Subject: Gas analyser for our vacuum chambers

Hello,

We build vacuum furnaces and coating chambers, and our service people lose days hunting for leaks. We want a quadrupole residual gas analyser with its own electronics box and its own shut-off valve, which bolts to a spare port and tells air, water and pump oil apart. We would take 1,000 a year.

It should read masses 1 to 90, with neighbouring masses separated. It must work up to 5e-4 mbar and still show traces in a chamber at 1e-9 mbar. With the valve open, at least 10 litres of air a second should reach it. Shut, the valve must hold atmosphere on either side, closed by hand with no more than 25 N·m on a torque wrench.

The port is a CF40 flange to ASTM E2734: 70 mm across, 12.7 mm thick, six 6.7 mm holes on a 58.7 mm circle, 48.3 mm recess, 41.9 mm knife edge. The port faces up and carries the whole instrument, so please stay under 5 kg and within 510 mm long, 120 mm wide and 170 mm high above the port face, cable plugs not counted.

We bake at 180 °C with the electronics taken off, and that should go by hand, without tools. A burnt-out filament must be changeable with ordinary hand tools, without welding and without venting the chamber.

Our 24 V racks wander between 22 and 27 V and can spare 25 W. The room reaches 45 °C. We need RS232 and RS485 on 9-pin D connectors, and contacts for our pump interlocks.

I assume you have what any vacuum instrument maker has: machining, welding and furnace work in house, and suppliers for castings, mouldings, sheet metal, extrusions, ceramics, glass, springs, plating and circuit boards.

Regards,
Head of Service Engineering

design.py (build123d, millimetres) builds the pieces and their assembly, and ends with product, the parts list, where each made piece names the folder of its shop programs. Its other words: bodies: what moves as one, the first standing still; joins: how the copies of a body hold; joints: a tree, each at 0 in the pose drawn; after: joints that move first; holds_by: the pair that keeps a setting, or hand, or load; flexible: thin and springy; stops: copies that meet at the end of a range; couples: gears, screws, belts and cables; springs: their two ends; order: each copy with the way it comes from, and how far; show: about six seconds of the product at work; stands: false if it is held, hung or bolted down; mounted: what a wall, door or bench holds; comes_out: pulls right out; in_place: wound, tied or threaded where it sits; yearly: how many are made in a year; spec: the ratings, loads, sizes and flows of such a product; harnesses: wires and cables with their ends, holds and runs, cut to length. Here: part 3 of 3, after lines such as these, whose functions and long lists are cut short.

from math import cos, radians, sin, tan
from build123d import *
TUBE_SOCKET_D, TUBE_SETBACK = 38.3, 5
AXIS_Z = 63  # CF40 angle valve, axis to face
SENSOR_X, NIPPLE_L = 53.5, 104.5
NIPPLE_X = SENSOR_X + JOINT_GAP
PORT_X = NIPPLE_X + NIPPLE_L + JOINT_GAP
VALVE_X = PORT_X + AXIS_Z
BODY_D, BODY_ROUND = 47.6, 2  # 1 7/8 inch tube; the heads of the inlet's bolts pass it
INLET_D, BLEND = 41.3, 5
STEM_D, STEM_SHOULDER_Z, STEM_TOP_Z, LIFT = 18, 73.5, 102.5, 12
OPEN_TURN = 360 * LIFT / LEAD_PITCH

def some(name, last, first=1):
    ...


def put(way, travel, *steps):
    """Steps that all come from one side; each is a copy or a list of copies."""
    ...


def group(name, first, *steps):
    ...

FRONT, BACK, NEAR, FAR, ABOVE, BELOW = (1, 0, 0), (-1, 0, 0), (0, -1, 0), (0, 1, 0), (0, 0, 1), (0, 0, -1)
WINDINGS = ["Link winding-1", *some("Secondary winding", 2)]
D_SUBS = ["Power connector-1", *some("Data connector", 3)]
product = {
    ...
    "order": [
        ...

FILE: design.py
        group("chassis", "Chassis-1", *put(FAR, 10, some("Side post", 3)), *put(NEAR, 10, some("Board post", 4)),
              *put(FRONT, 10, some("Board post", 8, 5)), *put(BELOW, 20, some("Fan stud", 4))),
        group("preamp", "Preamp board-1", *put(BACK, 10, some("Short standoff", 2)), *put(FRONT, 10, some("Board screw", 14, 13)),
              *put(BACK, 15, "Preamp can-1", some("Can screw", 2))),
        group("coil", "Coil former-1", *[{"put": [winding], "in_place": "wound"} for winding in WINDINGS]),
        group("rf", "RF board-1", *put(FAR, 10, "@coil", some("Long standoff", 2)),
              *put(NEAR, 12, some("Former screw", 2), some("Board screw", 16, 15)), *put(FAR, 45, "RF can-1", some("Can screw", 4, 3))),
        group("processor", "Processor board-1", *put(BACK, 10, D_SUBS)),
        group("front", "Front plate-1", *put(BACK, 20, "Braid stud-1")),
        group("box", "Sleeve-1", *put(FRONT, 30, "@front", some("Sleeve screw", 4)),
              *put(BACK, 35, "@socket", some("Socket screw", 2), "@chassis", some("Preamp standoff", 4), "@preamp", some("Board screw", 4), "Signal hood-1"),
              {"put": ["Supply board-1"], "path": [[0, 2, 0], [0, 0, 120]]},
              *put(ABOVE, 120, ["Fan frame-1", "Fan rotor-1"], some("Fan nut", 4)),
              *put(FAR, 90, some("Stack standoff", 4), "@rf", some("Board screw", 8, 5)),
              *put(BACK, 20, "@processor", some("Board screw", 12, 9)),
              *put(BACK, 205, "Housing-1"), *put(FRONT, 20, some("End screw", 6), "Earth braid-1", "Braid nut-1"), *put(NEAR, 12, some("Side screw", 3)),
              *put(BACK, 20, "Rear plate-1", some("End screw", 12, 7), some("Jack post", 8))),
        *put(BACK, 40, "@box"),  # the collar waits further along the neck and is then screwed onto the sleeve
        *put(FAR, 20, "Tuning plug-1"),  # once the RF is tuned
    ],
    "show": [{"move": {"clamp": 120}, "seconds": 0.6}, {"move": {"clamp": 0}, "seconds": 0.6},
             {"move": {"drive": OPEN_TURN}, "seconds": 4}, {"light": True, "seconds": 0.3}, {"move": {"fan": 1440}, "seconds": 1, "steady": True}],
    "stands": False,
    "mounted": ["Valve flange-1"],  # bolted to the chamber's port
    "spec": {
        "mates": [["Valve flange-1", "CF40 flange", [VALVE_X, 0, 0], BELOW], ["Valve flange-2", "CF40 flange", [PORT_X, 0, AXIS_Z], BACK],
                  ["Nipple flange-2", "CF40 flange", [NIPPLE_X + NIPPLE_L, 0, AXIS_Z], FRONT],
                  ["Nipple flange-1", "CF40 flange", [NIPPLE_X, 0, AXIS_Z], BACK], ["Sensor flange-1", "CF40 flange", [SENSOR_X, 0, AXIS_Z], FRONT]],
        # The bake is for valve, nipple and sensor, with the box and its O-ring off
        "vacuum": ["Valve body-1", "Nipple tube-1", "Sensor flange-1"], "mbar": 1e-10, "bake_c": 200, "range_c": [20, 50],
        "volts": 24, "watts": 22, "grams": 4500, "size": [458, 105, 152],
        # The shut valve holds 1 bar; open, the flow is molecular, through a ring with the area of this bore
        "flows": [{"of": "gas", "bar": 1, "in": [VALVE_X, 0, TUBE_SETBACK], "out": [VALVE_X - BODY_D / 2 - BLEND, 0, AXIS_Z],
                   "open": {"drive": OPEN_TURN}, "shut": {"drive": 0}, "bore": 25}],
        "work": [{"drive": "drive", "by": "hand", "out": "lift", "travel": LIFT}],  # the hand works through a torque wrench
        "loads": [{"joint": "drive", "newton_metres": 20}],
    },
}
